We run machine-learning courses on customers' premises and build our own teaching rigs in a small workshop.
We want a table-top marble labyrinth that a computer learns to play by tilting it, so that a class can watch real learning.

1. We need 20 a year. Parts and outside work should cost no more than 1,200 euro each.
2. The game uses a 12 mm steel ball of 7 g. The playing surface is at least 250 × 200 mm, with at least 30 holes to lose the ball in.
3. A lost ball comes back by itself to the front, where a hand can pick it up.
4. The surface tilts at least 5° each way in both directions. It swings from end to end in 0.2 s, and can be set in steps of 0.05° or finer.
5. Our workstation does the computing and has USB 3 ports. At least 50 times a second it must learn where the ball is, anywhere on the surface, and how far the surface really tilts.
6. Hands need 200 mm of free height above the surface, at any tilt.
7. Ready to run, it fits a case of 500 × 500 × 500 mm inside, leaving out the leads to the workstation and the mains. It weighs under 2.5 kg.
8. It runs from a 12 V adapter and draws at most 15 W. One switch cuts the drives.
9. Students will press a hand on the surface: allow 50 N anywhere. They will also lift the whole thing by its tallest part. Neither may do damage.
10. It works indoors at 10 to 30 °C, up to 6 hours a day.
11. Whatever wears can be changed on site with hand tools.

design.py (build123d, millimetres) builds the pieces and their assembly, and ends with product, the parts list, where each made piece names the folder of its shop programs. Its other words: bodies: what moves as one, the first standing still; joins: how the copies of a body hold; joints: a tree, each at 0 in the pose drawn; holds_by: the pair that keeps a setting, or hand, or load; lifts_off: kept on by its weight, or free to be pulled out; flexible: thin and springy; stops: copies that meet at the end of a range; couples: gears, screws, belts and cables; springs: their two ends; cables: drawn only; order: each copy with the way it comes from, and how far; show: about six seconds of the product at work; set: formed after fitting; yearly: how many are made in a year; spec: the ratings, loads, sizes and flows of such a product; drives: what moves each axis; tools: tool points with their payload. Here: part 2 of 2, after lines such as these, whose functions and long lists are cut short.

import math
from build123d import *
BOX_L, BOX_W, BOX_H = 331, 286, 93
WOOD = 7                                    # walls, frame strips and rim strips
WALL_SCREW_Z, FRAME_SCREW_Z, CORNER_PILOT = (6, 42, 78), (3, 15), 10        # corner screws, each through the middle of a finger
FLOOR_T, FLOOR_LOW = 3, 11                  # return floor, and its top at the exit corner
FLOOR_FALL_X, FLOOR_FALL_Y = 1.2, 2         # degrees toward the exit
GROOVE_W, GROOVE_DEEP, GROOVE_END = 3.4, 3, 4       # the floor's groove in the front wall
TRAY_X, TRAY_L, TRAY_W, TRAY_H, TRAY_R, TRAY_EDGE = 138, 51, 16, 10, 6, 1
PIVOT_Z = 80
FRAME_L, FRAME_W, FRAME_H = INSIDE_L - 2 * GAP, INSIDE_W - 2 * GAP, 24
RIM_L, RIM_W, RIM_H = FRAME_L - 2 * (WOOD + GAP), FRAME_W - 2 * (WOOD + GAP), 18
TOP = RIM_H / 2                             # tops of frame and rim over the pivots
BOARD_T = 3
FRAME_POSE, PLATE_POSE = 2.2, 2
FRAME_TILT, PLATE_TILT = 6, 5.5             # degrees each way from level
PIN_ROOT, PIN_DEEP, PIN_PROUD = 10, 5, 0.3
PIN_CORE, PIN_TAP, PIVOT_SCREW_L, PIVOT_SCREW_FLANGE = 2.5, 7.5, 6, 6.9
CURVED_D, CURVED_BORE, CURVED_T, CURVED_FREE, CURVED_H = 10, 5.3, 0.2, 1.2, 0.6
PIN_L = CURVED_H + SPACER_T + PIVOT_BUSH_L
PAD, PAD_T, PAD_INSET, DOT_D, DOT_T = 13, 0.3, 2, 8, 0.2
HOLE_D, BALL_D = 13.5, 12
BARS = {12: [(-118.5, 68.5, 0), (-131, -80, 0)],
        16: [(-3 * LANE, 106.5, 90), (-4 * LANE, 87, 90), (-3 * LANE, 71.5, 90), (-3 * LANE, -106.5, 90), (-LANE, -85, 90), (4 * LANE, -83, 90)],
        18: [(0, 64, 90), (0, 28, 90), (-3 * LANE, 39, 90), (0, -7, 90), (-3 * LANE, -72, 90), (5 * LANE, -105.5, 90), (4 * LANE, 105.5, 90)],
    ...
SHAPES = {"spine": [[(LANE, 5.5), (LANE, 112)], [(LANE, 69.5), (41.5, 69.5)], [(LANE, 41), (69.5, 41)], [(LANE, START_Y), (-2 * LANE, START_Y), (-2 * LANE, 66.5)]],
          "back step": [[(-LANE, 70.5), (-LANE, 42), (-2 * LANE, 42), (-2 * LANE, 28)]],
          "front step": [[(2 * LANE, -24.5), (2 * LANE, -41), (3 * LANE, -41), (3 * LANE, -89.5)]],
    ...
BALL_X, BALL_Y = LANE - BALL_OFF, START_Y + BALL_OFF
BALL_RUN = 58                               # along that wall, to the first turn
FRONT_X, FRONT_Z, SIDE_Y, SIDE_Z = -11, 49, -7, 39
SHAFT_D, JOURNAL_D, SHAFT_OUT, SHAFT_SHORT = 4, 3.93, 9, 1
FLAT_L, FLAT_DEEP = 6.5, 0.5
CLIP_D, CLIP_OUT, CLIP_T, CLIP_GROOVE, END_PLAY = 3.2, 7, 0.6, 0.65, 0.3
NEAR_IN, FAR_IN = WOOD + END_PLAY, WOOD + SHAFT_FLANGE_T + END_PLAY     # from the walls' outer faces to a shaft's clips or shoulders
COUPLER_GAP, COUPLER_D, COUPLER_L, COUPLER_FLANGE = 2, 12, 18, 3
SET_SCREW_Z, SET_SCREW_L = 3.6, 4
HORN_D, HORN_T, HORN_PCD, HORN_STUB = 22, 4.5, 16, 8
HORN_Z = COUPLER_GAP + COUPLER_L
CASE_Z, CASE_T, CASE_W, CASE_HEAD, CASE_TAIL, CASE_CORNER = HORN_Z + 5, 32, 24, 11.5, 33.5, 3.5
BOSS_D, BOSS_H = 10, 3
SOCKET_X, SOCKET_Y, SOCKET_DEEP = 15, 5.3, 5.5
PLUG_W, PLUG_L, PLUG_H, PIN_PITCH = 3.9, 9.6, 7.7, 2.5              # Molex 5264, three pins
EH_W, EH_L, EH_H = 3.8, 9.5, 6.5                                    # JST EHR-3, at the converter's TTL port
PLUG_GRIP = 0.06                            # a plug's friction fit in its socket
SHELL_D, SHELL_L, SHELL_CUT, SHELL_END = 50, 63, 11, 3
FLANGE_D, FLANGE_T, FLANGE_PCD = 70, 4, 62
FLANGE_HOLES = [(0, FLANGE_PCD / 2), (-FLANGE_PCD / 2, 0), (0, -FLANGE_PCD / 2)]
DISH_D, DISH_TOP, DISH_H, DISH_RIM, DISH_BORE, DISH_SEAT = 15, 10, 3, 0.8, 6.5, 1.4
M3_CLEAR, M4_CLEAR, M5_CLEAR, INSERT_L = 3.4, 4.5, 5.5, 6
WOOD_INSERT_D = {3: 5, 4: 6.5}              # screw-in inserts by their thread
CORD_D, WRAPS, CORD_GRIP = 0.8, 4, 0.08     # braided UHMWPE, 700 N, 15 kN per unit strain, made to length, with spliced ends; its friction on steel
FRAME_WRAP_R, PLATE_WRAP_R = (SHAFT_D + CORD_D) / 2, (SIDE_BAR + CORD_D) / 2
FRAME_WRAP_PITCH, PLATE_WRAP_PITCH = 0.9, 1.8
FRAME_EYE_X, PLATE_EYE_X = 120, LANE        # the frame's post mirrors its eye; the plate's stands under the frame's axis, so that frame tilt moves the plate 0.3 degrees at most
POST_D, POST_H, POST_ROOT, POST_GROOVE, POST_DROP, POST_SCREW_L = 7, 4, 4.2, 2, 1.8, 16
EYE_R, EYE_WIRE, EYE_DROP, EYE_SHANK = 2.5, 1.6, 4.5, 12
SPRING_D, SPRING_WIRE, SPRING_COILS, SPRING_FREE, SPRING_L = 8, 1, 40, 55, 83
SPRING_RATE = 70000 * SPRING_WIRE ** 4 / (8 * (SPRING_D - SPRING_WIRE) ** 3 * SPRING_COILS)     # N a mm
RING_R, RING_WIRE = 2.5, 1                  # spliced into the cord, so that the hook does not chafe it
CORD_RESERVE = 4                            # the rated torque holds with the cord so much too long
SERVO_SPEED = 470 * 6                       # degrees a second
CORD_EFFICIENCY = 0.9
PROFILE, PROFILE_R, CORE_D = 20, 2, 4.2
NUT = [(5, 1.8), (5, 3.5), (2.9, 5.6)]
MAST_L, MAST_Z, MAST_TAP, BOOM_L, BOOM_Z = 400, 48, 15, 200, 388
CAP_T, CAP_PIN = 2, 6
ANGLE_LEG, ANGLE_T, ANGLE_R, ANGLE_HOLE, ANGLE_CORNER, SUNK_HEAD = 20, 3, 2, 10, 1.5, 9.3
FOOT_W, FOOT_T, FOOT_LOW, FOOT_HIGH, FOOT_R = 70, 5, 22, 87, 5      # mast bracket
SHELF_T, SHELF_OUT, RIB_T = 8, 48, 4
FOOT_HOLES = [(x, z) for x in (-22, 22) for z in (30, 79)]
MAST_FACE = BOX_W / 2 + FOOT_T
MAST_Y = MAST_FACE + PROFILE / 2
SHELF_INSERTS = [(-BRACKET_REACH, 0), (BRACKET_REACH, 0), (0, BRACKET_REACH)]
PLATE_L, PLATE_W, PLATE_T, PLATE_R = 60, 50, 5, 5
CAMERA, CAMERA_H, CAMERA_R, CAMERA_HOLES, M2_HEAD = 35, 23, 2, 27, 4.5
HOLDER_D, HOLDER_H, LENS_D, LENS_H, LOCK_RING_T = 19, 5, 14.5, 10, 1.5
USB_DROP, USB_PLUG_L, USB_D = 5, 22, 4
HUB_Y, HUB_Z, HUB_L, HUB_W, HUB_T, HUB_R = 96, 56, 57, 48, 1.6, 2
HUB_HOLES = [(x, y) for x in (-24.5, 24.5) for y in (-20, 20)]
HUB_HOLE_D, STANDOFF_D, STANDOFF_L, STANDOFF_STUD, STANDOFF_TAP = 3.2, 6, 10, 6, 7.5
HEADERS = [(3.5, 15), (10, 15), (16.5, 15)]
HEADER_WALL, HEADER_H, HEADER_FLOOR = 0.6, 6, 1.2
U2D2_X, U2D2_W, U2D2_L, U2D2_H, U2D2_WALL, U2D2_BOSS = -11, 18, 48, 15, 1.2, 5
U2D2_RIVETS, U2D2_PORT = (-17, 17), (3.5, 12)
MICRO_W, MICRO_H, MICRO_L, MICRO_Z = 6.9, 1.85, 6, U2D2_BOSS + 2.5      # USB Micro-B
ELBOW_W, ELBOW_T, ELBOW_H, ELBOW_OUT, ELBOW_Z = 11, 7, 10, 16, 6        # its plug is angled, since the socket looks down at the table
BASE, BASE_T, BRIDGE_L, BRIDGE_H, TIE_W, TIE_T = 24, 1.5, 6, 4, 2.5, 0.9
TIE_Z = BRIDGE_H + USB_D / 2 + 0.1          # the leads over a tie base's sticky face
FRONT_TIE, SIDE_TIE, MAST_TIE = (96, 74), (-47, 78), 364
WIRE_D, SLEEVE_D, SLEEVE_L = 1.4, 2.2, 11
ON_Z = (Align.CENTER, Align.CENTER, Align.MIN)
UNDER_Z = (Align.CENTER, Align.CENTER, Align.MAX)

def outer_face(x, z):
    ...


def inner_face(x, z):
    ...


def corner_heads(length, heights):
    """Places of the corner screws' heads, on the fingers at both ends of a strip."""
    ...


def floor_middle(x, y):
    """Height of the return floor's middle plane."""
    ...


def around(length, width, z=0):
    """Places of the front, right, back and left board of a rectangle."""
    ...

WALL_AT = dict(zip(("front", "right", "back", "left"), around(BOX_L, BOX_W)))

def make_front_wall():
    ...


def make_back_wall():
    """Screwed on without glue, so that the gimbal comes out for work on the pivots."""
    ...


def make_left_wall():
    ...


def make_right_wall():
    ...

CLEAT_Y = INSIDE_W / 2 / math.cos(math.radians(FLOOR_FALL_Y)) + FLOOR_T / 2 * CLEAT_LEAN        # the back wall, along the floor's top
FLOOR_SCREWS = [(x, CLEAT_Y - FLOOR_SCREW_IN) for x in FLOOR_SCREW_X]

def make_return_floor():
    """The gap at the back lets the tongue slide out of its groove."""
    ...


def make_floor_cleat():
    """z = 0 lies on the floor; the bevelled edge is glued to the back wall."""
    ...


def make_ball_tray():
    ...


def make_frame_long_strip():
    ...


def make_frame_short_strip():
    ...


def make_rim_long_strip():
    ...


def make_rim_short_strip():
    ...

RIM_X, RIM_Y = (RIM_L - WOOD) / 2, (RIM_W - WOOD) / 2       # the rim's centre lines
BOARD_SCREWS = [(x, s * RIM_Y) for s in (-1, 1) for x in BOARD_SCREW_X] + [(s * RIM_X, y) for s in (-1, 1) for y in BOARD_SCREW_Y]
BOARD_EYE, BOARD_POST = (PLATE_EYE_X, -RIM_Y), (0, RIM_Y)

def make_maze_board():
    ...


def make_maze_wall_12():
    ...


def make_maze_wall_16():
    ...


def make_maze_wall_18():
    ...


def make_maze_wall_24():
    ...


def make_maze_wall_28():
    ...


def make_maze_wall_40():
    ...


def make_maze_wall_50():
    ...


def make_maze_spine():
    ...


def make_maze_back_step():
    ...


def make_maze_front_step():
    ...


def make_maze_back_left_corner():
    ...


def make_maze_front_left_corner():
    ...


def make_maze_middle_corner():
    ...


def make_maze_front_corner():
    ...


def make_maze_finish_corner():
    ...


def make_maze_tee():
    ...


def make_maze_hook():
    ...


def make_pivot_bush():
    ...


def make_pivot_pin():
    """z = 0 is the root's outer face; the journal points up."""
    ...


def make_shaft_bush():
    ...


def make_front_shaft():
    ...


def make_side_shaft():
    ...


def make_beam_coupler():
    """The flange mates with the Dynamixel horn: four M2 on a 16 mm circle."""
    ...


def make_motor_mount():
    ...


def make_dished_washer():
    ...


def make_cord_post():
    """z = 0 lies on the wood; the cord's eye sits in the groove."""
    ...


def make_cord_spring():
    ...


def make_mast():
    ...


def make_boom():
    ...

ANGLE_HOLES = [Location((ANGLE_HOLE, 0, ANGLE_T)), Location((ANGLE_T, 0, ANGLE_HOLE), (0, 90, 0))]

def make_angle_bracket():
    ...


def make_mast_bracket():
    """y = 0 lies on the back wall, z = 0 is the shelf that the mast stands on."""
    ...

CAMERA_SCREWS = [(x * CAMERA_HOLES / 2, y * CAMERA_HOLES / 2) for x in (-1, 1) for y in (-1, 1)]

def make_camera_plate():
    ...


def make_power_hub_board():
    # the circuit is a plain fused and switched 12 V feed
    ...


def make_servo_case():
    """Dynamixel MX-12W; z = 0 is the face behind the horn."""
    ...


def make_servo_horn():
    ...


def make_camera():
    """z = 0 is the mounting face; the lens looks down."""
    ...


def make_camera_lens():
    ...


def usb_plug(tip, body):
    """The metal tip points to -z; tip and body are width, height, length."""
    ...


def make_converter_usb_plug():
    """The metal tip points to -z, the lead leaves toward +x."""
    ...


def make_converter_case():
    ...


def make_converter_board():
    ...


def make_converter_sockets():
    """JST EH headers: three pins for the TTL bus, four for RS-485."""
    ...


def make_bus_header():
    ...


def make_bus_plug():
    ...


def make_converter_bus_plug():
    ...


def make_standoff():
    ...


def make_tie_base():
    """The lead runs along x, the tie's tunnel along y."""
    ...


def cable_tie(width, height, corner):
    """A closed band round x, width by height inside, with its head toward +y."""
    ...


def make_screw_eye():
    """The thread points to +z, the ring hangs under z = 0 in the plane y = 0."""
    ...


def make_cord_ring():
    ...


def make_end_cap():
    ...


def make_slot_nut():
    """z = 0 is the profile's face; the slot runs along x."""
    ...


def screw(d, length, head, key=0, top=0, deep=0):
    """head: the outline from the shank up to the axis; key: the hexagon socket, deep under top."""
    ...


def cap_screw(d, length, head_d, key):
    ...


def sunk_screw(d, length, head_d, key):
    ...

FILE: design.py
def button_screw(d, length, key):
    radius, high = 0.95 * d, 0.55 * d
    with BuildPart() as part:
        add(screw(d, length, [(d / 2, 0), (0, 0)]))
        with BuildSketch(Plane.XZ):
            with BuildLine():
                Polyline((0.39 * d, high), (0, high), (0, 0), (radius, 0), (radius, 0.15 * high))
                RadiusArc((radius, 0.15 * high), (0.39 * d, high), -1.1 * d)
            make_face()
        revolve(axis=Axis.Z)
        with BuildSketch(Plane.XY.offset(high)):
            RegularPolygon(key / 2, 6, major_radius=False)
        extrude(amount=-0.6 * high, mode=Mode.SUBTRACT)
    return part.part


def wood_screw(d, length):
    with BuildPart() as part:
        with BuildSketch(Plane.XZ):
            Polygon((0, -length), (0.1, -length), (d / 2, 1.2 * d - length), (d / 2, -d / 2), (d, 0), (0, 0), align=None)
        revolve(axis=Axis.Z)
        with PolarLocations(0, 2, 0, 180):
            Box(1.1 * d, 0.25 * d, 0.35 * d, align=UNDER_Z, mode=Mode.SUBTRACT)
    return part.part


def ring(outer, bore, height, align=ON_Z):
    with BuildPart() as part:
        Cylinder(outer / 2, height, align=align)
        if bore:
            Hole(bore / 2)
    return part.part


def make_pivot_screw():
    with BuildPart() as part:
        add(button_screw(3, PIVOT_SCREW_L, 2))
        Cylinder(PIVOT_SCREW_FLANGE / 2, 0.6, align=ON_Z)
    return part.part


def make_curved_washer():
    """As fitted: pressed down from its free height."""
    rim, crown = CURVED_D / 2, CURVED_H - CURVED_T
    with BuildPart() as washer:
        with BuildSketch(Plane.XZ):
            with BuildLine():
                ThreePointArc((-rim, 0), (0, crown), (rim, 0))
                Line((rim, 0), (rim, CURVED_T))
                ThreePointArc((rim, CURVED_T), (0, CURVED_H), (-rim, CURVED_T))
                Line((-rim, CURVED_T), (-rim, 0))
            make_face()
        extrude(amount=rim, both=True)
        Cylinder(rim - 0.01, CURVED_H, align=ON_Z, mode=Mode.INTERSECT)
        Hole(CURVED_BORE / 2)
    return washer.part


def make_push_rivet():
    """As set: its legs are spread behind the hub board and the converter's floor."""
    grip = HUB_T + U2D2_WALL
    with BuildPart() as rivet:
        with BuildSketch(Plane.XZ):
            Polygon((0, 1.2), (1.9, 1.2), (2.25, 0.8), (2.25, 0), (1.05, 0), (1.05, -grip), (1.6, -grip), (1.6, -grip - 0.8), (0.9, -5.5), (0, -5.5), align=None)
        revolve(axis=Axis.Z)
    return rivet.part


def make_e_clip():
    with BuildPart() as clip:
        with BuildSketch():
            Circle(CLIP_OUT / 2)
            Circle(CLIP_D / 2, mode=Mode.SUBTRACT)
            Polygon((0, 0), (CLIP_OUT, -0.6 * CLIP_OUT), (CLIP_OUT, 0.6 * CLIP_OUT), align=None, mode=Mode.SUBTRACT)
            Rectangle(CLIP_OUT, 0.85 * CLIP_D, align=(Align.MIN, Align.CENTER), mode=Mode.SUBTRACT)
        extrude(amount=CLIP_T)
    return clip.part


def make_marker_label():
    with BuildPart() as label:
        Box(PAD, PAD, PAD_T, align=ON_Z)
    return label.part


def make_ball():
    with BuildPart() as ball:
        Sphere(BALL_D / 2)
    return ball.part


# ================================================================ places
def facing(origin, x_dir, z_dir):
    return Location(Plane(origin=origin, x_dir=x_dir, z_dir=z_dir))


def at(place, x=0, y=0, z=0):
    return [round(v, 4) for v in (place * Pos(x, y, z)).position]


def way(place, x=0, y=0, z=0):
    return [round(v, 6) for v in (place * Pos(x, y, z)).position - place.position]


FLIP = Rot(180, 0, 0)
FRAME = Pos(0, 0, PIVOT_Z) * Rot(0, FRAME_POSE, 0)
PLATE = FRAME * Rot(PLATE_POSE, 0, 0)
FIELD = PLATE * Pos(0, 0, TOP - RIM_H)
FRAME_AT = [FRAME * p for p in around(FRAME_L, FRAME_W, TOP - FRAME_H)]
RIM_AT = [FIELD * p for p in around(RIM_L, RIM_W)]
FLOOR = Pos(0, 0, floor_middle(0, 0)) * Rot(0, FLOOR_FALL_X, 0) * Rot(FLOOR_FALL_Y, 0, 0) * Pos(0, 0, -FLOOR_T / 2)
FRONT = facing((FRONT_X, -BOX_W / 2, FRONT_Z), (1, 0, 0), (0, -1, 0))
SIDE = facing((BOX_L / 2, SIDE_Y, SIDE_Z), (0, 1, 0), (1, 0, 0))
DRIVES = [(FRONT, BOX_W), (SIDE, BOX_L)]
HUB_WALL = facing((BOX_L / 2, HUB_Y, HUB_Z), (0, 1, 0), (1, 0, 0))
HUB = HUB_WALL * Pos(0, 0, STANDOFF_L)
HUB_TOP = HUB * Pos(0, 0, HUB_T)
CONVERTER = HUB_TOP * Pos(U2D2_X, 0, 0)
CAMERA_AT = Pos(0, 0, BOOM_Z - PLATE_T)
BOOM = facing((0, MAST_FACE, BOOM_Z + PROFILE / 2), (1, 0, 0), (0, -1, 0))
ANGLES = [facing((0, MAST_FACE, BOOM_Z + PROFILE), (0, -1, 0), (0, 0, 1)), facing((0, MAST_FACE, BOOM_Z), (0, -1, 0), (0, 0, -1)),        # boom to mast
          *[facing((s * PROFILE / 2, 0, BOOM_Z), (s, 0, 0), (0, 0, 1)) for s in (-1, 1)],                                                  # camera plate to boom
          *[facing((x * PROFILE / 2, MAST_Y + y * PROFILE / 2, MAST_Z), (x, y, 0), (0, 0, 1)) for x, y in ((-1, 0), (1, 0), (0, 1))]]      # mast to its bracket
FLAT_LEG, UP_LEG = ANGLE_HOLES
SLOT_SCREWS = [ANGLES[0] * FLAT_LEG, ANGLES[1] * FLAT_LEG, *[a * UP_LEG * Rot(0, 0, 90) for a in ANGLES[2:4]], *[a * UP_LEG for a in ANGLES[:2] + ANGLES[4:]]]
SHELF_SCREWS, PLATE_SCREWS = [a * FLAT_LEG for a in ANGLES[4:]], [a * FLAT_LEG for a in ANGLES[2:4]]
FLANGE_SPOTS = [drive * Pos(x, y, 0) for drive, _ in DRIVES for x, y in FLANGE_HOLES]
FOOT_SPOTS = [facing((x, BOX_W / 2, z), (1, 0, 0), (0, 1, 0)) for x, z in FOOT_HOLES]
TIE_BASES = [facing((FRONT_TIE[0], -BOX_W / 2, FRONT_TIE[1]), (1, 0, 0), (0, -1, 0)), facing((BOX_L / 2, *SIDE_TIE), (0, 1, 0), (1, 0, 0)),
             facing((0, MAST_Y + PROFILE / 2, MAST_TIE), (0, 0, 1), (0, 1, 0))]
TIE_LOW, TIE_HIGH = BASE_T + TIE_T + 0.2, TIE_Z + USB_D / 2
SERVO_PLUG_Z = CASE_Z + CASE_T - SOCKET_DEEP
PLUGS = [FRONT * Pos(SOCKET_X, SOCKET_Y, SERVO_PLUG_Z), SIDE * Pos(SOCKET_X, SOCKET_Y, SERVO_PLUG_Z), SIDE * Pos(SOCKET_X, -SOCKET_Y, SERVO_PLUG_Z),
         HUB_TOP * Pos(*HEADERS[1], HEADER_FLOOR), HUB_TOP * Pos(*HEADERS[0], HEADER_FLOOR)]
EH_PLUG = CONVERTER * Pos(*U2D2_PORT, U2D2_H - SOCKET_DEEP)
CRIMPS = [*[p * Pos(0, 0, PLUG_H - 2) for p in PLUGS], EH_PLUG * Pos(0, 0, EH_H - 2)]
MICRO_PLUG = CONVERTER * facing((0, -U2D2_L / 2, MICRO_Z), (1, 0, 0), (0, -1, 0))
CAMERA_PLUG = CAMERA_AT * facing((-CAMERA / 2, 0, -USB_DROP), (0, 1, 0), (-1, 0, 0))
HOST_PLUGS = [facing((-60, y, 4), (0, 1, 0), (1, 0, 0)) for y in (250, 270)]
CORNERS = [(x, y) for x in (-1, 1) for y in (-1, 1)]
PINS = [p * outer_face(0, height - TOP) * Pos(0, 0, PIN_PROUD) for places, height in ((FRAME_AT[0::2], FRAME_H), (RIM_AT[1::2], RIM_H)) for p in places]
CLAMPED_PINS = PINS[1::2]
EYES = [FRAME * Pos(FRAME_EYE_X, (WOOD - FRAME_W) / 2, TOP - FRAME_H), FIELD * Pos(*BOARD_EYE, -BOARD_T) * Rot(0, 0, 90)]
POSTS = [FRAME * Pos(-FRAME_EYE_X, (WOOD - FRAME_W) / 2, TOP - FRAME_H) * FLIP, FIELD * Pos(*BOARD_POST, -BOARD_T) * FLIP]
RING_Z = SPRING_L + RING_R - (RING_WIRE + SPRING_WIRE) / 2


def cord_rise(across, up, radius):
    """The slope of a cord from under a shaft to a point that lies so far from its axis."""
    return math.atan2(up, abs(across)) + math.asin(radius / math.hypot(across, up))


def cord_lever(end, drop, shaft, shaft_z, radius):
    """The lever of a cord's run about the level pivot; end and shaft are measured across from the pivot, drop down from it."""
    rise = cord_rise(end - shaft, PIVOT_Z - drop - shaft_z, radius)
    return (PIVOT_Z - shaft_z) * math.cos(rise) + math.copysign(1, end) * shaft * math.sin(rise) + radius


def cord_gearing(post, eye, underside, shaft, shaft_z, radius):
    """The ratio, and the torque in N m at which the cord slips toward the spring's side; toward the post's it holds the servo's stall."""
    held, sprung = cord_lever(post, underside + POST_DROP, shaft, shaft_z, radius), cord_lever(eye, underside + EYE_DROP, shaft, shaft_z, radius)
    tension = SPRING_RATE * (SPRING_L - SPRING_FREE)
    return round(held / radius, 1), CORD_EFFICIENCY * tension * (sprung - held / math.exp(CORD_GRIP * 2 * math.pi * WRAPS)) / 1000


FRAME_RATIO, FRAME_SLIP = cord_gearing(-FRAME_EYE_X, FRAME_EYE_X, FRAME_H - TOP, FRONT_X, FRONT_Z, FRAME_WRAP_R)
PLATE_RATIO, PLATE_SLIP = cord_gearing(RIM_Y, -RIM_Y, RIM_H - TOP + BOARD_T, SIDE_Y, SIDE_Z, PLATE_WRAP_R)


def cord_drive(body, shaft, eye, post, drive, radius, pitch):
    """The place of the spring on its eye, and the cord's way: from the ring on the spring's hook, round the shaft, to its loop on the post."""
    hook, groove = eye * Pos(0, 0, -EYE_DROP), post * Pos(0, 0, POST_DROP)
    a, b = [(drive.inverse() * end).position for end in (hook, groove)]
    side, steps = math.copysign(1, a.X), 4 * WRAPS
    first, turn = side * cord_rise(a.X, a.Y, radius) - math.pi / 2, -side * (cord_rise(a.X, a.Y, radius) + cord_rise(b.X, b.Y, radius) + 2 * math.pi * WRAPS)
    turns = [(first + turn * k / steps, (a.Z + b.Z) / 2 + WRAPS * pitch * (0.5 - k / steps)) for k in range(steps + 1)]
    wraps = [[shaft, at(drive, radius * math.cos(t), radius * math.sin(t), z), way(drive, side * math.sin(t), -side * math.cos(t), 0)] for t, z in turns]
    pull, run = (Vector(wraps[0][1]) - hook.position).normalized(), (groove.position - Vector(wraps[-1][1])).normalized()
    spring = facing(hook.position + pull * (EYE_R - (EYE_WIRE + SPRING_WIRE) / 2), pull.cross(Vector(0, 0, 1)), pull)
    down, r = Vector(way(post, z=1)), (POST_ROOT + CORD_D) / 2
    seat, throat = facing(groove.position, run - down * run.dot(down), down), list(groove.position - run * 2 * POST_D)
    loop = [[body, at(seat, r * x, r * y), way(seat, -y, x)] for x, y in ((0, -1), (1, 0), (0, 1))]
    return spring, [[body, at(spring, z=RING_Z + RING_R - RING_WIRE / 2), list(pull)], *wraps, [body, throat, list(run)], *loop, [body, throat, list(-run)]]


FRAME_SPRING, FRAME_CORD = cord_drive("frame", "front shaft", EYES[0], POSTS[0], FRONT, FRAME_WRAP_R, FRAME_WRAP_PITCH)
PLATE_SPRING, PLATE_CORD = cord_drive("plate", "side shaft", EYES[1], POSTS[1], SIDE, PLATE_WRAP_R, PLATE_WRAP_PITCH)


def lead(points, first, last):
    """A smooth way on the box through points, leaving along first and arriving along last."""
    points = [Vector(p) for p in points]
    ways = [Vector(first), *[((b - a).normalized() + (c - b).normalized()).normalized() for a, b, c in zip(points, points[1:], points[2:])], Vector(last)]
    return [["box", list(p), list(w)] for p, w in zip(points, ways)]


def bus_lead(start, end, between):
    """Ground, 12 V and data from plug to plug; between: the middle wire's points, each with the wires' spacing in z."""
    return [{"d": WIRE_D, "finish": "black rubber",
             "through": lead([at(start, 0, k * PIN_PITCH), *[(x, y, z + k * spread) for x, y, z, spread in between], at(end, 0, k * PIN_PITCH)], way(start, z=1), way(end, z=-1))}
            for k in (-1, 0, 1)]


FRONT_RUN, SIDE_RUN = -BOX_W / 2 - TIE_Z, BOX_L / 2 + TIE_Z
SPLICE, SPLICE_SPREAD = facing((51, -186, 45), (8, -1, 0), (1, 8, 6)), 4      # where the stock lead is lengthened
SERVO_LINK = [(7, -210, 51, 2.2), (16, -215, 43.5, 2), (28, -215, 36.5, 1.8), (42, -211, 30, 2), *[(*at(SPLICE, z=z), SPLICE_SPREAD) for z in (-19, -7, 7, 19)], (65.5, -157, 67, 1.7),
              (83, FRONT_RUN, 73, 1.4), (FRONT_TIE[0], FRONT_RUN, FRONT_TIE[1], 1.4), (116, FRONT_RUN, 70, 1.8), (138, -148, 62, 3), (162, -148.5, 59, 4), (171, -137, 59, 3.5), (170, -85, 66, 2),
              (SIDE_RUN, SIDE_TIE[0] - 12, SIDE_TIE[1] - 1.5, 1.4), (SIDE_RUN, *SIDE_TIE, 1.4), (173, 2, 75, 1.4), (175, 24, 63, 1.5), (186, 38, 49, 1.6), (210, 42, 41, 1.8),
              (231, 38, 38, 2), (239, 26, 39, 2), (235, 12, 43, 2.3)]
HUB_LINK = [(231, 11, 31, 2.3), (237, 22, 18, 2.5), (241, 40, 11, 3), (238, 60, 19, 3), (222, 86, 39, 3), (205, 102, 60, 2.5), (193, 106, 70, 2.5)]
CONVERTER_LINK = [(203, 88, 67, 2.2), (218, 86, 63.5, 1.6), (226, 93.5, 66, 1.5), (217, 101, 69.5, 1.6), (197, 100, 70, 2.2)]
MAST_RUN = MAST_Y + PROFILE / 2 + TIE_Z
CAMERA_LEAD = [at(CAMERA_PLUG, z=USB_PLUG_L), (-51, 0, 380), (-68, 6, 385), (-80, 20, 399), (-83, 48, 419), (-76, 75, 432), (-64, 100, 434), (-45, 126, 425), (-24, 156, 405), (-8, 174, 389),
               (0, MAST_RUN, MAST_TIE + 8), (0, MAST_RUN, MAST_TIE - 12), (0, MAST_RUN - 2, 250), (0, MAST_RUN, 130), (0, 194, 65), (0, 206, 22), (-6, 232, 5), at(HOST_PLUGS[0], z=30)]
CONVERTER_LEAD = [at(MICRO_PLUG, ELBOW_OUT, 0, ELBOW_Z), (184, 126, 26), (174, 150, 23), (150, 168, 14), (105, 205, 3), (50, 250, 2), (0, 269, 3), at(HOST_PLUGS[1], z=30)]
BUNDLE_TIES = [facing(SERVO_LINK[9][:3], (1, 0.15, 0.2), (0.15, -1, 0)), facing(SERVO_LINK[18][:3], (0, 1, -0.28), (1, 0, 0))]

if __name__ == "__main__":
    frame_long, frame_short, rim_long, rim_short = make_frame_long_strip(), make_frame_short_strip(), make_rim_long_strip(), make_rim_short_strip()
    pivot_bush, shaft_bush, pin, clip, eye, spring = make_pivot_bush(), make_shaft_bush(), make_pivot_pin(), make_e_clip(), make_screw_eye(), make_cord_spring()
    mount, case, horn, coupler, dish = make_motor_mount(), make_servo_case(), make_servo_horn(), make_beam_coupler(), make_dished_washer()
    angle, nut, cap, standoff, header, plug, tie_base = make_angle_bracket(), make_slot_nut(), make_end_cap(), make_standoff(), make_bus_header(), make_bus_plug(), make_tie_base()
    m2_cap, m2_sunk, m3_button, m3_short, m4_button = cap_screw(2, 6, 3.8, 1.5), sunk_screw(2, 8, 4.48, 1.3), button_screw(3, 10, 2), button_screw(3, 8, 2), button_screw(4, 10, 2.5)
    m5_sunk, board_screw = sunk_screw(5, 8, SUNK_HEAD, 3), wood_screw(2, 12)
    set_screw = screw(3, SET_SCREW_L, [(3 / 2, 0), (0, 0)], 1.5, 0, 1.6)
    inserts = {d: ring(outer, d, INSERT_L, UNDER_Z) for d, outer in {**WOOD_INSERT_D, 5: 6}.items()}
    label, dot, rivet, sleeve = make_marker_label(), ring(DOT_D, 0, DOT_T), make_push_rivet(), ring(SLEEVE_D, WIRE_D, SLEEVE_L, Align.CENTER)
    curved_washer, pivot_screw, post, post_screw = make_curved_washer(), make_pivot_screw(), make_cord_post(), wood_screw(2, POST_SCREW_L)
    host_plug, cord_ring = usb_plug((12, 4.5, 12), (16, 8, 30)), make_cord_ring()
    base_tie, bundle_tie = cable_tie(BRIDGE_L, TIE_HIGH - TIE_LOW, 0.2), cable_tie(4.4, 2, 0.9)

    def bars(length, wall):
        return [FIELD * Location((x, y, 0), (0, 0, turn)) * wall for x, y, turn in BARS[length]]

    def shaped(name):
        return FIELD * Pos(*SHAPES[name][0][0])

    assembly = Compound(children=[
        WALL_AT["front"] * make_front_wall(),  # Front wall-1
        WALL_AT["right"] * make_right_wall(),  # Right wall-1
        WALL_AT["back"] * make_back_wall(),  # Back wall-1
        WALL_AT["left"] * make_left_wall(),  # Left wall-1
        FLOOR * make_return_floor(),  # Return floor-1
        FLOOR * Pos(0, CLEAT_Y, FLOOR_T) * make_floor_cleat(),  # Floor cleat-1
        *[FLOOR * Pos(x, y, 0) * FLIP * board_screw for x, y in FLOOR_SCREWS],  # Floor screw
        Pos(TRAY_X, -BOX_W / 2, 0) * make_ball_tray(),  # Ball tray-1
        *[p * frame_long for p in FRAME_AT[0::2]],  # Frame long strip
        *[p * frame_short for p in FRAME_AT[1::2]],  # Frame short strip
        *[WALL_AT["back"] * p * post_screw for p in corner_heads(BOX_L, WALL_SCREW_Z)],  # Corner screw
        *[strip_at * p * post_screw for strip_at in FRAME_AT[1::2] for p in corner_heads(FRAME_W, FRAME_SCREW_Z)],  # Corner screw
        *[p * rim_long for p in RIM_AT[0::2]],  # Rim long strip
        *[p * rim_short for p in RIM_AT[1::2]],  # Rim short strip
        FIELD * make_maze_board(),  # Maze board-1
        *[FIELD * Pos(x, y, -BOARD_T) * FLIP * board_screw for x, y in BOARD_SCREWS],  # Board screw
        *bars(12, make_maze_wall_12()),  # Maze wall 12
        *bars(16, make_maze_wall_16()),  # Maze wall 16
        *bars(18, make_maze_wall_18()),  # Maze wall 18
        *bars(24, make_maze_wall_24()),  # Maze wall 24
        *bars(28, make_maze_wall_28()),  # Maze wall 28
        *bars(40, make_maze_wall_40()),  # Maze wall 40
        *bars(50, make_maze_wall_50()),  # Maze wall 50
        shaped("spine") * make_maze_spine(),  # Maze spine-1
        shaped("back step") * make_maze_back_step(),  # Maze back step-1
        shaped("front step") * make_maze_front_step(),  # Maze front step-1
        shaped("back left corner") * make_maze_back_left_corner(),  # Maze back left corner-1
        shaped("front left corner") * make_maze_front_left_corner(),  # Maze front left corner-1
        shaped("middle corner") * make_maze_middle_corner(),  # Maze middle corner-1
        shaped("front corner") * make_maze_front_corner(),  # Maze front corner-1
        shaped("finish corner") * make_maze_finish_corner(),  # Maze finish corner-1
        shaped("tee") * make_maze_tee(),  # Maze tee-1
        shaped("hook") * make_maze_hook(),  # Maze hook-1
        *[FIELD * Pos(x * (RIM_X - PAD_INSET), y * (RIM_Y - PAD_INSET), RIM_H) * label for x, y in CORNERS],  # Marker label
        *[FIELD * Pos(x * RIM_X, y * RIM_Y, RIM_H + PAD_T) * dot for x, y in CORNERS],  # Marker dot
        FIELD * Pos(BALL_X, BALL_Y, BALL_D / 2) * make_ball(),  # Ball-1
        *[p * pin for p in PINS],  # Pivot pin
        *[p * curved_washer for p in CLAMPED_PINS],  # Pivot spring washer
        *[p * Pos(0, 0, PIN_L) * pivot_screw for p in CLAMPED_PINS],  # Pivot screw
        *[WALL_AT[side] * inner_face(0, PIVOT_Z) * pivot_bush for side in ("front", "back")],  # Pivot bush
        *[p * inner_face(0, FRAME_H - TOP) * pivot_bush for p in FRAME_AT[1::2]],  # Pivot bush
        *[p * eye for p in EYES],  # Screw eye
        *[p * spring for p in (FRAME_SPRING, PLATE_SPRING)],  # Cord spring
        *[p * Pos(0, 0, RING_Z) * cord_ring for p in (FRAME_SPRING, PLATE_SPRING)],  # Cord ring
        *[p * post for p in POSTS],  # Cord post
        *[p * Pos(0, 0, POST_H) * post_screw for p in POSTS],  # Post screw
        FRONT * make_front_shaft(),  # Front shaft-1
        SIDE * make_side_shaft(),  # Side shaft-1
        *[drive * p * shaft_bush for drive, span in DRIVES for p in (Pos(0, 0, 0), Pos(0, 0, WOOD - span))],  # Shaft bush
        *[FRONT * Pos(0, 0, z + (CLIP_GROOVE - CLIP_T) / 2) * clip for z in (-NEAR_IN - CLIP_GROOVE, FAR_IN - BOX_W)],  # Shaft clip
        *[drive * Pos(0, 0, COUPLER_GAP) * coupler for drive, _ in DRIVES],  # Beam coupler
        *[drive * Location(((SHAFT_D / 2 - FLAT_DEEP) + SET_SCREW_L, 0, COUPLER_GAP + SET_SCREW_Z), (0, 90, 0)) * set_screw for drive, _ in DRIVES],  # Set screw
        *[drive * Rot(0, 0, turn) * Pos(HORN_PCD / 2, 0, HORN_Z - COUPLER_FLANGE) * FLIP * m2_cap for drive, _ in DRIVES for turn in range(45, 360, 90)],  # Horn screw
        *[drive * Pos(0, 0, HORN_Z) * horn for drive, _ in DRIVES],  # Servo horn
        *[drive * Pos(0, 0, CASE_Z) * case for drive, _ in DRIVES],  # Servo case
        *[drive * mount for drive, _ in DRIVES],  # Motor mount
        *[drive * Pos(0, 0, SHELL_L) * dish for drive, _ in DRIVES],  # Dished washer
        *[drive * Pos(0, 0, SHELL_L + DISH_SEAT) * m3_button for drive, _ in DRIVES],  # Servo screw
        *[p * inserts[4] for p in FLANGE_SPOTS + FOOT_SPOTS],  # Wall insert
        *[p * Pos(0, 0, FLANGE_T) * m4_button for p in FLANGE_SPOTS],  # Wall screw
        *[p * Pos(0, 0, FOOT_T) * m4_button for p in FOOT_SPOTS],  # Wall screw
        Pos(0, BOX_W / 2, MAST_Z) * make_mast_bracket(),  # Mast bracket-1
        *[Pos(x, MAST_Y + y, MAST_Z) * inserts[5] for x, y in SHELF_INSERTS],  # Shelf insert
        Pos(0, MAST_Y, MAST_Z) * make_mast(),  # Mast-1
        Pos(0, MAST_Y, MAST_Z - SHELF_T) * FLIP * ring(10, 5.3, 1),  # Mast washer-1
        Pos(0, MAST_Y, MAST_Z - SHELF_T - 1) * FLIP * cap_screw(5, 20, 8.5, 4),  # Mast screw-1
        BOOM * make_boom(),  # Boom-1
        *[p * cap for p in (Pos(0, MAST_Y, MAST_Z + MAST_L), BOOM * Pos(0, 0, BOOM_L))],  # End cap
        *[p * angle for p in ANGLES],  # Angle bracket
        *[p * Pos(0, 0, -ANGLE_T) * nut for p in SLOT_SCREWS],  # Slot nut
        *[p * m5_sunk for p in SLOT_SCREWS + SHELF_SCREWS + PLATE_SCREWS],  # Bracket screw
        Pos(0, 0, BOOM_Z) * make_camera_plate(),  # Camera plate-1
        CAMERA_AT * make_camera(),  # Camera-1
        CAMERA_AT * Pos(0, 0, -CAMERA_H) * make_camera_lens(),  # Camera lens-1
        CAMERA_AT * Pos(0, 0, -CAMERA_H - HOLDER_H) * ring(LENS_D, 12, LOCK_RING_T, UNDER_Z),  # Lens lock ring-1
        *[Pos(x, y, BOOM_Z) * m2_sunk for x, y in CAMERA_SCREWS],  # Camera screw
        CAMERA_PLUG * usb_plug((8.3, 2.5 + PLUG_GRIP, 6.4), (12, 6.5, USB_PLUG_L)),  # Camera plug-1
        *[p * host_plug for p in HOST_PLUGS],  # Host plug
        *[HUB_WALL * Pos(x, y, 0) * inserts[3] for x, y in HUB_HOLES],  # Hub insert
        *[HUB_WALL * Pos(x, y, 0) * standoff for x, y in HUB_HOLES],  # Standoff
        HUB * make_power_hub_board(),  # Power hub board-1
        *[HUB_TOP * Pos(x, y, 0) * m3_short for x, y in HUB_HOLES],  # Hub screw
        *[HUB_TOP * Pos(x, y, 0) * header for x, y in HEADERS],  # Bus header
        CONVERTER * make_converter_case(),  # Converter case-1
        CONVERTER * Pos(0, 0, U2D2_BOSS) * make_converter_board(),  # Converter board-1
        CONVERTER * Pos(0, U2D2_PORT[1], U2D2_BOSS + 1.2) * make_converter_sockets(),  # Converter sockets-1
        *[HUB * Pos(U2D2_X, y, 0) * FLIP * rivet for y in U2D2_RIVETS],  # Converter rivet
        *[p * plug for p in PLUGS],  # Bus plug
        EH_PLUG * make_converter_bus_plug(),  # Converter bus plug-1
        MICRO_PLUG * make_converter_usb_plug(),  # Converter USB plug-1
        *[Pos(0, 0, k * SPLICE_SPREAD) * SPLICE * sleeve for k in (-1, 0, 1)],  # Splice sleeve
        *[p * tie_base for p in TIE_BASES],  # Tie base
        *[p * Pos(0, 0, (TIE_LOW + TIE_HIGH) / 2) * base_tie for p in TIE_BASES],  # Cable tie
        *[p * bundle_tie for p in BUNDLE_TIES],  # Bundle tie
    ])


# ================================================================ product
def copies(name, *numbers):
    """copies("Pin", 3): Pin-1 to Pin-3; copies("Pin", 2, 4): Pin-2 to Pin-4."""
    first, last = numbers if len(numbers) == 2 else (1, numbers[0])
    return [f"{name}-{k}" for k in range(first, last + 1)]


def made(name, material, finish):
    return {name: {"folder": name.lower().replace(" ", "_"), "material": material, "finish": finish}}


def thread(male, d, pitch, start, end):
    return {"male": male, "d": d, "pitch": pitch, "from": list(start), "to": list(end)}

def wood_insert(d, pitch):
    ends = (0, 0, 0), (0, 0, -INSERT_L)
    return {"bought": f"screw-in threaded insert for wood M{d} x {INSERT_L}", "finish": "brass", "material": "brass", "grams": 0.2 * d,
            "threads": [thread(False, d, pitch, *ends), thread(True, WOOD_INSERT_D[d], -1.5, *ends)]}


def put(names, direction=None, travel=30, **more):
    step = {"put": [names] if isinstance(names, str) else names, **more}
    return {**step, "from": list(direction), "travel": travel} if direction else step


def group(name, *steps):
    return {"group": name, "steps": list(steps)}


def drive_steps(k, drive):
    out, back, side = way(drive, z=1), way(drive, z=-1), way(drive, x=1)
    return [group(f"servo {k}", put([f"Servo case-{k}", f"Servo horn-{k}"]), put(f"Beam coupler-{k}", back), put(copies("Horn screw", 4 * k - 3, 4 * k), back)),
            group(f"drive {k}", put(f"Motor mount-{k}"), put(f"@servo {k}", side, 40), put(f"Dished washer-{k}", out), put(f"Servo screw-{k}", out)),
            put(f"@drive {k}", out), put(copies("Wall screw", 3 * k - 2, 3 * k), out, 70), put(f"Set screw-{k}", side)]


def slot_screw(k, travel=9):
    return put(f"Bracket screw-{k}", way((SLOT_SCREWS + SHELF_SCREWS)[k - 1], z=1), travel)


MAZE_PIECES = [f"Maze wall {length}" for length in BARS] + [f"Maze {name}" for name in SHAPES]
MAZE_WALLS = [c for length, places in BARS.items() for c in copies(f"Maze wall {length}", len(places))] + [f"Maze {name}-1" for name in SHAPES]
WOOD_PIECES = ["Front wall", "Right wall", "Back wall", "Left wall", "Floor cleat", "Ball tray", "Frame long strip", "Frame short strip", "Rim long strip", "Rim short strip"]
AXIS_FITTINGS = ["Pivot spring washer", "Pivot screw", "Screw eye", "Cord spring", "Cord ring", "Cord post", "Post screw"]
SERVO = "Dynamixel MX-12W smart servo, 12 V 0.6 A, 32:1 spur gears, 12-bit magnetic encoder"
CONVERTER_UNIT = "U2D2 USB to TTL bus converter, 5 V from its USB Micro-B socket"
CAMERA_UNIT = "USB 3 global-shutter colour camera 1920 x 1200, 55 images a second, with wide-angle M12 lens, 5 V 1.5 W"
RIGHT, LEFT, BACK, FORE, UP, DOWN = (1, 0, 0), (-1, 0, 0), (0, 1, 0), (0, -1, 0), (0, 0, 1), (0, 0, -1)

product = {
    "name": "Labyrinth game robot",
    "yearly": 20,
    "pieces": {
        **{k: v for name in WOOD_PIECES for k, v in made(name, "pine", "pine").items()},
        **{k: v for name in MAZE_PIECES for k, v in made(name, "resin", "#54302a plastic").items()},
        **made("Return floor", "plywood", "plywood"),
        **made("Maze board", "plywood", "maple"),
        **made("Pivot bush", "acetal (POM)", "white plastic"),
        **made("Pivot pin", "stainless steel 303", "stainless steel"),
        **made("Cord post", "stainless steel 303", "stainless steel"),
        **made("Shaft bush", "acetal (POM)", "white plastic"),
        **made("Front shaft", "stainless steel 303", "stainless steel"),
        **made("Side shaft", "stainless steel 303", "stainless steel"),
        **made("Cord spring", "stainless steel 304", "stainless steel"),
        **made("Beam coupler", "aluminium 7075-T6", "aluminium"),
        **made("Motor mount", "PLA", "white plastic"),
        **made("Dished washer", "stainless steel 303", "stainless steel"),
        **made("Mast bracket", "PLA", "white plastic"),
        **made("Mast", "aluminium 6063-T6", "aluminium"),
        **made("Boom", "aluminium 6063-T6", "aluminium"),
        **made("Angle bracket", "steel DC01", "blackened steel"),
        **made("Camera plate", "aluminium 5052-H32", "aluminium"),
        **made("Power hub board", "FR4", "black plastic"),
        "Servo case": {"bought": SERVO, "finish": "#1c1d20 plastic", "grams": 52, "threads": [thread(False, 3, 0.5, (0, 0, CASE_T + BOSS_H), (0, 0, CASE_T + BOSS_H - 8))]},
        "Servo horn": {"bought": SERVO, "finish": "black plastic", "grams": 3,
                       "threads": [thread(False, 2, 0.4, at(Rot(0, 0, turn), HORN_PCD / 2), at(Rot(0, 0, turn), HORN_PCD / 2, 0, HORN_T)) for turn in range(45, 360, 90)]},
        "Camera": {"bought": CAMERA_UNIT, "finish": "black paint", "material": "aluminium", "grams": 50,
                   "threads": [thread(False, 12, 0.5, (0, 0, -CAMERA_H - HOLDER_H), (0, 0, -CAMERA_H)), *[thread(False, 2, 0.4, (x, y, 0), (x, y, -6.5)) for x, y in CAMERA_SCREWS]]},
        "Camera lens": {"bought": CAMERA_UNIT, "finish": "#14181c plastic", "grams": 6, "threads": [thread(True, 12, 0.5, (0, 0, -HOLDER_H - 2), (0, 0, 0))]},
        "Lens lock ring": {"bought": CAMERA_UNIT, "finish": "black paint", "material": "aluminium", "grams": 0.2, "threads": [thread(False, 12, 0.5, (0, 0, 0), (0, 0, -LOCK_RING_T))]},
        "Camera plug": {"bought": "USB-C plug of the camera lead", "finish": "black rubber", "grams": 4},
        "Host plug": {"bought": "USB-A plug of a lead to the workstation", "finish": "black rubber", "grams": 7},
        "Converter case": {"bought": CONVERTER_UNIT, "finish": "clear", "material": "PC", "grams": 4},
        "Converter board": {"bought": CONVERTER_UNIT, "finish": "#2c4058 plastic", "grams": 4},
        "Converter sockets": {"bought": CONVERTER_UNIT, "finish": "white plastic", "grams": 1},
        "Converter rivet": {"bought": "nylon push rivet 2.2 x 5.5", "finish": "white plastic", "material": "PA6", "grams": 0.05, "set": True},
        "Bus header": {"bought": "Molex 5267 header, 3 pins, 3 A", "finish": "white plastic", "grams": 0.3},
        "Bus plug": {"bought": "Molex 5264 keyed plug, 3 pins, 3 A", "finish": "white plastic", "grams": 0.3},
        "Converter bus plug": {"bought": "JST EHR-3 keyed plug, 3 pins, 3 A, of the JST to Molex convertible lead", "finish": "white plastic", "grams": 0.2},
        "Converter USB plug": {"bought": "right-angle USB Micro-B plug of the converter's lead", "finish": "black rubber", "grams": 3},
        "Splice sleeve": {"bought": "heat-shrink sleeve 2.4 mm, over a soldered splice", "finish": "#3c4046 plastic", "material": "PVC", "grams": 0.03, "flexible": True},
        "Standoff": {"bought": "nylon standoff M3x10, male and female", "finish": "white plastic", "material": "PA6", "grams": 0.4,
                     "threads": [thread(True, 3, 0.5, (0, 0, 0), (0, 0, -STANDOFF_STUD)), thread(False, 3, 0.5, (0, 0, STANDOFF_L), (0, 0, STANDOFF_L - STANDOFF_TAP))]},
        "Tie base": {"bought": "self-adhesive cable tie base 24 x 24", "finish": "white plastic", "material": "ABS", "grams": 1.3},
        "Cable tie": {"bought": "cable tie 2.5 x 100", "finish": "black plastic", "material": "PA6", "grams": 0.1, "flexible": True},
        "Bundle tie": {"bought": "cable tie 2.5 x 100", "finish": "black plastic", "material": "PA6", "grams": 0.1, "flexible": True},
        "Marker label": {"bought": "self-adhesive label 13 x 13", "finish": "#f0d23c plastic", "material": "card", "grams": 0.03},
        "Marker dot": {"bought": "self-adhesive marker dot 8 mm", "finish": "#1478d2 plastic", "material": "card", "grams": 0.01},
        "End cap": {"bought": "end cap for 20 x 20 profile", "finish": "#2a2c30 plastic", "material": "PA6", "grams": 1},
        "Slot nut": {"bought": "slot nut M5 for 20 x 20 profile", "finish": "zinc steel", "material": "steel", "grams": 2.5, "threads": [thread(False, 5, 0.8, (0, 0, -NUT[0][1]), (0, 0, -NUT[-1][1]))]},
        "Bracket screw": {"bought": "countersunk screw ISO 14581 M5x8", "finish": "zinc steel", "material": "steel", "grams": 1.5, "threads": [thread(True, 5, 0.8, (0, 0, (5 - SUNK_HEAD) / 2), (0, 0, -8))]},
        "Screw eye": {"bought": f"screw eye 2 x {EYE_SHANK}", "finish": "zinc steel", "material": "steel", "grams": 0.5, "threads": [thread(True, 2, -0.9, (0, 0, 0), (0, 0, EYE_SHANK))]},
        "Cord ring": {"bought": "solid rig ring 6 mm", "finish": "stainless steel", "material": "stainless steel", "grams": 0.1},
        "Ball": {"bought": "steel ball 12 mm, lacquered blue", "finish": "#0a7896 paint", "material": "steel", "grams": 7},
        "Pivot spring washer": {"bought": f"curved spring washer {CURVED_BORE} x {CURVED_D} x {CURVED_T}, free height {CURVED_FREE}, 30 N/mm", "finish": "stainless steel", "material": "stainless spring steel 301",
                                "grams": 0.1, "flexible": True},
        "Pivot screw": {"bought": f"flanged button head screw ISO 7380-2 M3x{PIVOT_SCREW_L} with nylon locking patch", "finish": "stainless steel", "material": "stainless steel", "grams": 0.6,
                        "threads": [thread(True, 3, 0.5, (0, 0, 0), (0, 0, -PIVOT_SCREW_L))]},
        "Post screw": {"bought": f"WOOD 2x{POST_SCREW_L}"},
        "Corner screw": {"bought": f"WOOD 2x{POST_SCREW_L}"},
        "Shaft clip": {"bought": "DIN6799 3.2"},
        "Board screw": {"bought": "WOOD 2x12"},
        "Floor screw": {"bought": "WOOD 2x12"},
        "Set screw": {"bought": "ISO4026 M3x4"},
        "Horn screw": {"bought": "ISO4762 M2x6"},
        "Camera screw": {"bought": "ISO10642 M2x8"},
        "Servo screw": {"bought": "ISO7380 M3x10", "finish": "stainless steel"},
        "Hub screw": {"bought": "ISO7380 M3x8", "finish": "stainless steel"},
        "Wall screw": {"bought": "ISO7380 M4x10", "finish": "stainless steel"},
        "Mast screw": {"bought": "ISO4762 M5x20"},
        "Mast washer": {"bought": "ISO7089 M5"},
        "Hub insert": wood_insert(3, 0.5),
        "Wall insert": wood_insert(4, 0.7),
        "Shelf insert": {"bought": "INSERT M5x6"},
    },
    "bodies": {
        "box": ["Front wall-1"],
        "frame": [*copies("Frame long strip", 2), *copies("Frame short strip", 2), *copies("Pivot pin", 2), *copies("Pivot bush", 3, 4), *copies("Corner screw", 7, 14), *[f"{name}-1" for name in AXIS_FITTINGS]],
        "plate": [*copies("Rim long strip", 2), *copies("Rim short strip", 2), "Maze board-1", *copies("Board screw", len(BOARD_SCREWS)), *MAZE_WALLS, *copies("Marker label", 4), *copies("Marker dot", 4),
                  *copies("Pivot pin", 3, 4), *[f"{name}-2" for name in AXIS_FITTINGS]],
        "front shaft": ["Front shaft-1", *copies("Shaft clip", 2), "Beam coupler-1", "Set screw-1", *copies("Horn screw", 4), "Servo horn-1"],
        "side shaft": ["Side shaft-1", "Beam coupler-2", "Set screw-2", *copies("Horn screw", 5, 8), "Servo horn-2"],
        "ball": ["Ball-1"],
    },
    "joins": [
        *[["Front wall-1", f"{b} wall-1", "glue"] for b in ("Left", "Right")],      # the back wall is only screwed on
        ["Floor cleat-1", "Back wall-1", "glue"],
        ["Ball tray-1", "Front wall-1", "glue"],
        *[[f"{part} long strip-{a}", f"{part} short strip-{b}", "glue"] for part in ("Frame", "Rim") for a in (1, 2) for b in (1, 2) if (part, b) != ("Frame", 2)],      # the frame's left strip is only screwed on
        *[[wall, "Maze board-1", "glue"] for wall in MAZE_WALLS],
        *[[f"Marker label-{k}", f"Rim long strip-{2 - k % 2}", "glue"] for k in range(1, 5)],
        *[[f"Marker dot-{k}", f"Marker label-{k}", "glue"] for k in range(1, 5)],
        *[[f"Pivot pin-{k}", host, "press"] for k, host in enumerate([*copies("Frame long strip", 2), *copies("Rim short strip", 2)], 1)],
        *[[f"Pivot bush-{k}", host, "press"] for k, host in enumerate(["Front wall-1", "Back wall-1", *copies("Frame short strip", 2)], 1)],
        *[[f"Shaft bush-{k}", f"{side} wall-1", "press"] for k, side in enumerate(("Front", "Back", "Right", "Left"), 1)],
        *[[clip, "Front shaft-1", "snap"] for clip in copies("Shaft clip", 2)],
        *[[insert, "Mast bracket-1", "press"] for insert in copies("Shelf insert", 3)],      # melted in with a hot tip
        ["End cap-1", "Mast-1", "press"], ["End cap-2", "Boom-1", "press"],
        *[[rivet, "Converter case-1", "stake"] for rivet in copies("Converter rivet", 2)],      # its own pin spreads it, and pulls out again
        *[[header, "Power hub board-1", "solder"] for header in copies("Bus header", 3)],
        # plugs are held by their contacts' springs and detents, and pull out by hand
        ["Camera plug-1", "Camera-1", "press"], ["Converter bus plug-1", "Converter sockets-1", "press"], ["Converter USB plug-1", "Converter board-1", "press"],
        *[[f"Bus plug-{k}", host, "press"] for k, host in enumerate(["Servo case-1", "Servo case-2", "Servo case-2", "Bus header-2", "Bus header-1"], 1)],
        *[[f"Tie base-{k}", host, "glue"] for k, host in enumerate(["Front wall-1", "Right wall-1", "Mast-1"], 1)],
        *[[f"Cable tie-{k}", f"Tie base-{k}", "tie"] for k in (1, 2, 3)],
    ],
    "joints": [
        # the controller's ranges, which it keeps by the markers in the camera's image; 2 degrees further on, board and frame land on the shafts with under 20 N
        {"name": "frame tilt", "type": "hinge", "on": "box", "moves": "frame", "at": at(FRAME), "axis": BACK, "range": [-FRAME_TILT - FRAME_POSE, FRAME_TILT - FRAME_POSE]},
        {"name": "plate tilt", "type": "hinge", "on": "frame", "moves": "plate", "at": at(FRAME), "axis": way(FRAME, x=1), "range": [-PLATE_TILT - PLATE_POSE, PLATE_TILT - PLATE_POSE]},
        {"name": "front shaft", "type": "hinge", "on": "box", "moves": "front shaft", "at": at(FRONT), "axis": BACK},
        {"name": "side shaft", "type": "hinge", "on": "box", "moves": "side shaft", "at": at(SIDE), "axis": RIGHT},
        # the ball is loose and rolls anywhere on the board as it tilts; the slide is its first lane only
        {"name": "ball run", "type": "slide", "on": "plate", "moves": "ball", "at": at(FIELD, BALL_X, BALL_Y, BALL_D / 2), "axis": way(FIELD, x=-1), "range": [0, BALL_RUN], "lifts_off": True, "holds_by": "load"},
    ],
    "stops": [{"joint": "ball run", "at": 0, "between": ["Ball-1", "Maze spine-1"]}],
    # each shaft drives its tilt through the cord, by friction; the ratio is that at level, and varies by up to 6% over the tilt
    "couples": [{"follows": "front shaft", "drive": "frame tilt", "ratio": FRAME_RATIO, "cable": True},
                {"follows": "side shaft", "drive": "plate tilt", "ratio": PLATE_RATIO, "cable": True}],
    # the cord's slip sets the torques; the speed is that of the unloaded servo, which its torque limit may halve
    "drives": [{"joint": joint, "by": [f"Servo case-{k}", f"Servo horn-{k}"], "rated": round(slip * (1 - CORD_RESERVE / (SPRING_L - SPRING_FREE)), 2), "peak": round(slip, 2), "speed": round(SERVO_SPEED / ratio)}
               for k, joint, ratio, slip in ((1, "frame tilt", FRAME_RATIO, FRAME_SLIP), (2, "plate tilt", PLATE_RATIO, PLATE_SLIP))],
    "tools": [{"on": "Maze board-1", "at": at(FIELD, (RIM_L - BALL_D) / 2 - WOOD, WOOD - (RIM_W - BALL_D) / 2), "payload_kg": 0.007}],      # the ball in a corner of the playfield
    # each spring pulls from its screw eye to the cord's ring; tilting changes its length by about a millimetre
    "springs": [{"copy": f"Cord spring-{k}", "from": [body, at(place)], "to": [body, at(place, z=SPRING_L)]}
                for k, (body, place) in enumerate((("frame", FRAME_SPRING), ("plate", PLATE_SPRING)), 1)],
    # The surge diode lies behind the polarity diode, and also takes what braking servos feed back.
    # Side servo (its own driver and encoder): lead from header 2. Front servo: lead from the side servo's second socket.
    # Data: half-duplex TTL from the converter through header 1; the converter takes 5 V, 0.1 A from the workstation through its Micro-B lead.
    # 5 V, 0.3 A: camera, from the workstation through its USB 3 lead. There are no brakes and no stop button: the hub's switch cuts both servos.
    "cables": [
        {"d": CORD_D, "finish": "white plastic", "through": FRAME_CORD},
        {"d": CORD_D, "finish": "white plastic", "through": PLATE_CORD},
        *bus_lead(CRIMPS[0], CRIMPS[1], SERVO_LINK),
        *bus_lead(CRIMPS[2], CRIMPS[3], HUB_LINK),
        *bus_lead(CRIMPS[5], CRIMPS[4], CONVERTER_LINK),
        {"d": USB_D, "finish": "black rubber", "through": lead(CONVERTER_LEAD, BACK, LEFT)},
        {"d": USB_D, "finish": "black rubber", "through": lead(CAMERA_LEAD, LEFT, LEFT)},
    ],
    "order": [
        group("plate", put("Rim long strip-1"), put(copies("Rim short strip", 2), way(FIELD, y=1)), put("Rim long strip-2", way(FIELD, y=1)),
              put("Maze board-1", way(FIELD, z=-1)), put([*copies("Board screw", len(BOARD_SCREWS)), "Screw eye-2", "Cord post-2"], way(FIELD, z=-1)), put("Post screw-2", way(FIELD, z=-1)),
              put(MAZE_WALLS, way(FIELD, z=1)), put("Pivot pin-3", way(FIELD, x=1)), put("Pivot pin-4", way(FIELD, x=-1)), put("Pivot spring washer-2", way(FIELD, x=-1))),
        group("frame right", put("Frame short strip-1"), put("Pivot bush-3", way(FRAME, x=-1))),
        group("frame left", put("Frame short strip-2"), put("Pivot bush-4", way(FRAME, x=1))),
        group("gimbal", put("@plate"), put("@frame right", way(FRAME, x=1)), put("@frame left", way(FRAME, x=-1)), put("Pivot screw-2", way(FRAME, x=-1)),
              put("Frame long strip-1", FORE), put("Frame long strip-2", BACK),
              put(copies("Corner screw", 7, 10), way(FRAME, x=1)), put(copies("Corner screw", 11, 14), way(FRAME, x=-1)), put("Pivot pin-1", FORE), put("Pivot pin-2", BACK), put("Pivot spring washer-1", BACK),
              put(["Screw eye-1", "Cord post-1"], way(FRAME, z=-1)), put("Post screw-1", way(FRAME, z=-1))),
        group("back wall", put("Back wall-1"), put(copies("Wall insert", 7, 10), BACK), put(["Pivot bush-2", "Shaft bush-2"], FORE), put("Floor cleat-1", FORE)),
        group("right wall", put("Right wall-1"), put([*copies("Wall insert", 4, 6), *copies("Hub insert", 4)], RIGHT)),
        group("left wall", put("Left wall-1"), put("Shaft bush-4", RIGHT)),
        put("Front wall-1"), put(copies("Wall insert", 3), FORE), put("Pivot bush-1", BACK), put("@left wall", LEFT), put("@right wall", RIGHT),
        # the gimbal lies on packing strips while the box is closed; the last pin is seen through its bush
        put("@gimbal", path=[[0, 10, 0], [0, 0, 60]]), put("@back wall", BACK), put(copies("Corner screw", 6), BACK), put("Pivot screw-1", BACK), put("Ball tray-1", FORE),
        put("Front shaft-1", FORE, BOX_W + 10), put("Shaft bush-1", FORE), put(copies("Shaft clip", 2), way(FRONT, x=-1), 10),
        put("Side shaft-1", RIGHT, BOX_L + 10), put("Shaft bush-3", RIGHT),
        # from below, each ready-made cord is looped over its post, passed round the shaft and hooked to its spring, which is drawn onto the screw eye
        put(copies("Cord spring", 2), in_place="threaded"), put(copies("Cord ring", 2), in_place="threaded"),
        put("Return floor-1", path=[way(FLOOR, y=GROOVE_DEEP), [0, 0, -40]]), put(copies("Floor screw", len(FLOOR_SCREWS)), way(FLOOR, z=-1)),
        *drive_steps(1, FRONT), *drive_steps(2, SIDE),      # horn, servo and set screws have a nylon locking patch
        group("camera", put("Camera plate-1"), put(["Camera-1", "Camera lens-1", "Lens lock ring-1"], DOWN), put(copies("Camera screw", 4), UP), put(copies("Angle bracket", 3, 4), UP), put(copies("Bracket screw", 13, 14), UP)),
        group("boom", put("Boom-1"), put(copies("Slot nut", 2), BACK), put(copies("Slot nut", 3, 4), FORE, 70),
              put("Angle bracket-1", UP), slot_screw(1), put("Angle bracket-2", DOWN), slot_screw(2), put("End cap-2", FORE)),
        group("upright", put("Mast-1"), put(copies("Slot nut", 7, 9), DOWN), put("Slot nut-6", UP, 90), put("Slot nut-5", UP, 50)),
        group("mast", put("Mast bracket-1"), put(copies("Shelf insert", 3), UP), put("@upright", UP, 50), put("Mast washer-1", DOWN), put("Mast screw-1", DOWN),
              put(copies("Angle bracket", 5, 6), BACK, 50), put("Angle bracket-7", BACK), *[slot_screw(k) for k in (10, 11, 12, 7, 8, 9)]),
        put("@mast", BACK), put(copies("Wall screw", 7, 10), BACK, 60), put("@boom", FORE), slot_screw(5, BOOM_L), slot_screw(6, BOOM_L), put("End cap-1", UP),
        put("@camera", DOWN), slot_screw(3), slot_screw(4),      # after the boom, whose lower screw it would hide from the driver
        group("hub", put("Power hub board-1"), put(copies("Bus header", 3), RIGHT), put(["Converter case-1", "Converter board-1", "Converter sockets-1"], RIGHT), put(copies("Converter rivet", 2), LEFT)),
        put(copies("Standoff", 4), RIGHT), put("@hub", RIGHT), put(copies("Hub screw", 4), RIGHT),
        put("Tie base-1", FORE), put("Tie base-2", RIGHT), put("Tie base-3", BACK),
        put("Bus plug-1", FORE), put([*copies("Bus plug", 2, 5), "Converter bus plug-1"], RIGHT), put("Converter USB plug-1", DOWN, 10), put("Camera plug-1", LEFT), put(copies("Host plug", 2), UP),
        put(copies("Splice sleeve", 3), in_place="threaded"),
        put([*copies("Cable tie", 3), *copies("Bundle tie", 2)], in_place="tied"),
        put(copies("Marker label", 4), way(FIELD, z=1)), put(copies("Marker dot", 4), way(FIELD, z=1)), put("Ball-1", way(FIELD, z=1)),
    ],
    "show": [
        {"move": {"frame tilt": -FRAME_POSE, "plate tilt": -1}, "seconds": 0.6},
        {"move": {"frame tilt": -7, "ball run": 25}, "seconds": 1},
        {"move": {"frame tilt": -4, "plate tilt": -6.5, "ball run": BALL_RUN - 1}, "seconds": 1.2},
        {"move": {"frame tilt": -FRAME_POSE, "plate tilt": 3}, "seconds": 1.2},
        {"move": {"frame tilt": 3, "plate tilt": 1, "ball run": 35}, "seconds": 1.1},
        {"move": {"frame tilt": 0, "plate tilt": 0, "ball run": 0}, "seconds": 0.9},
    ],
    "spec": {"grams": 1900, "volts": 12, "watts": 15, "size": [None, None, MAST_Z + MAST_L + CAP_T]},
}
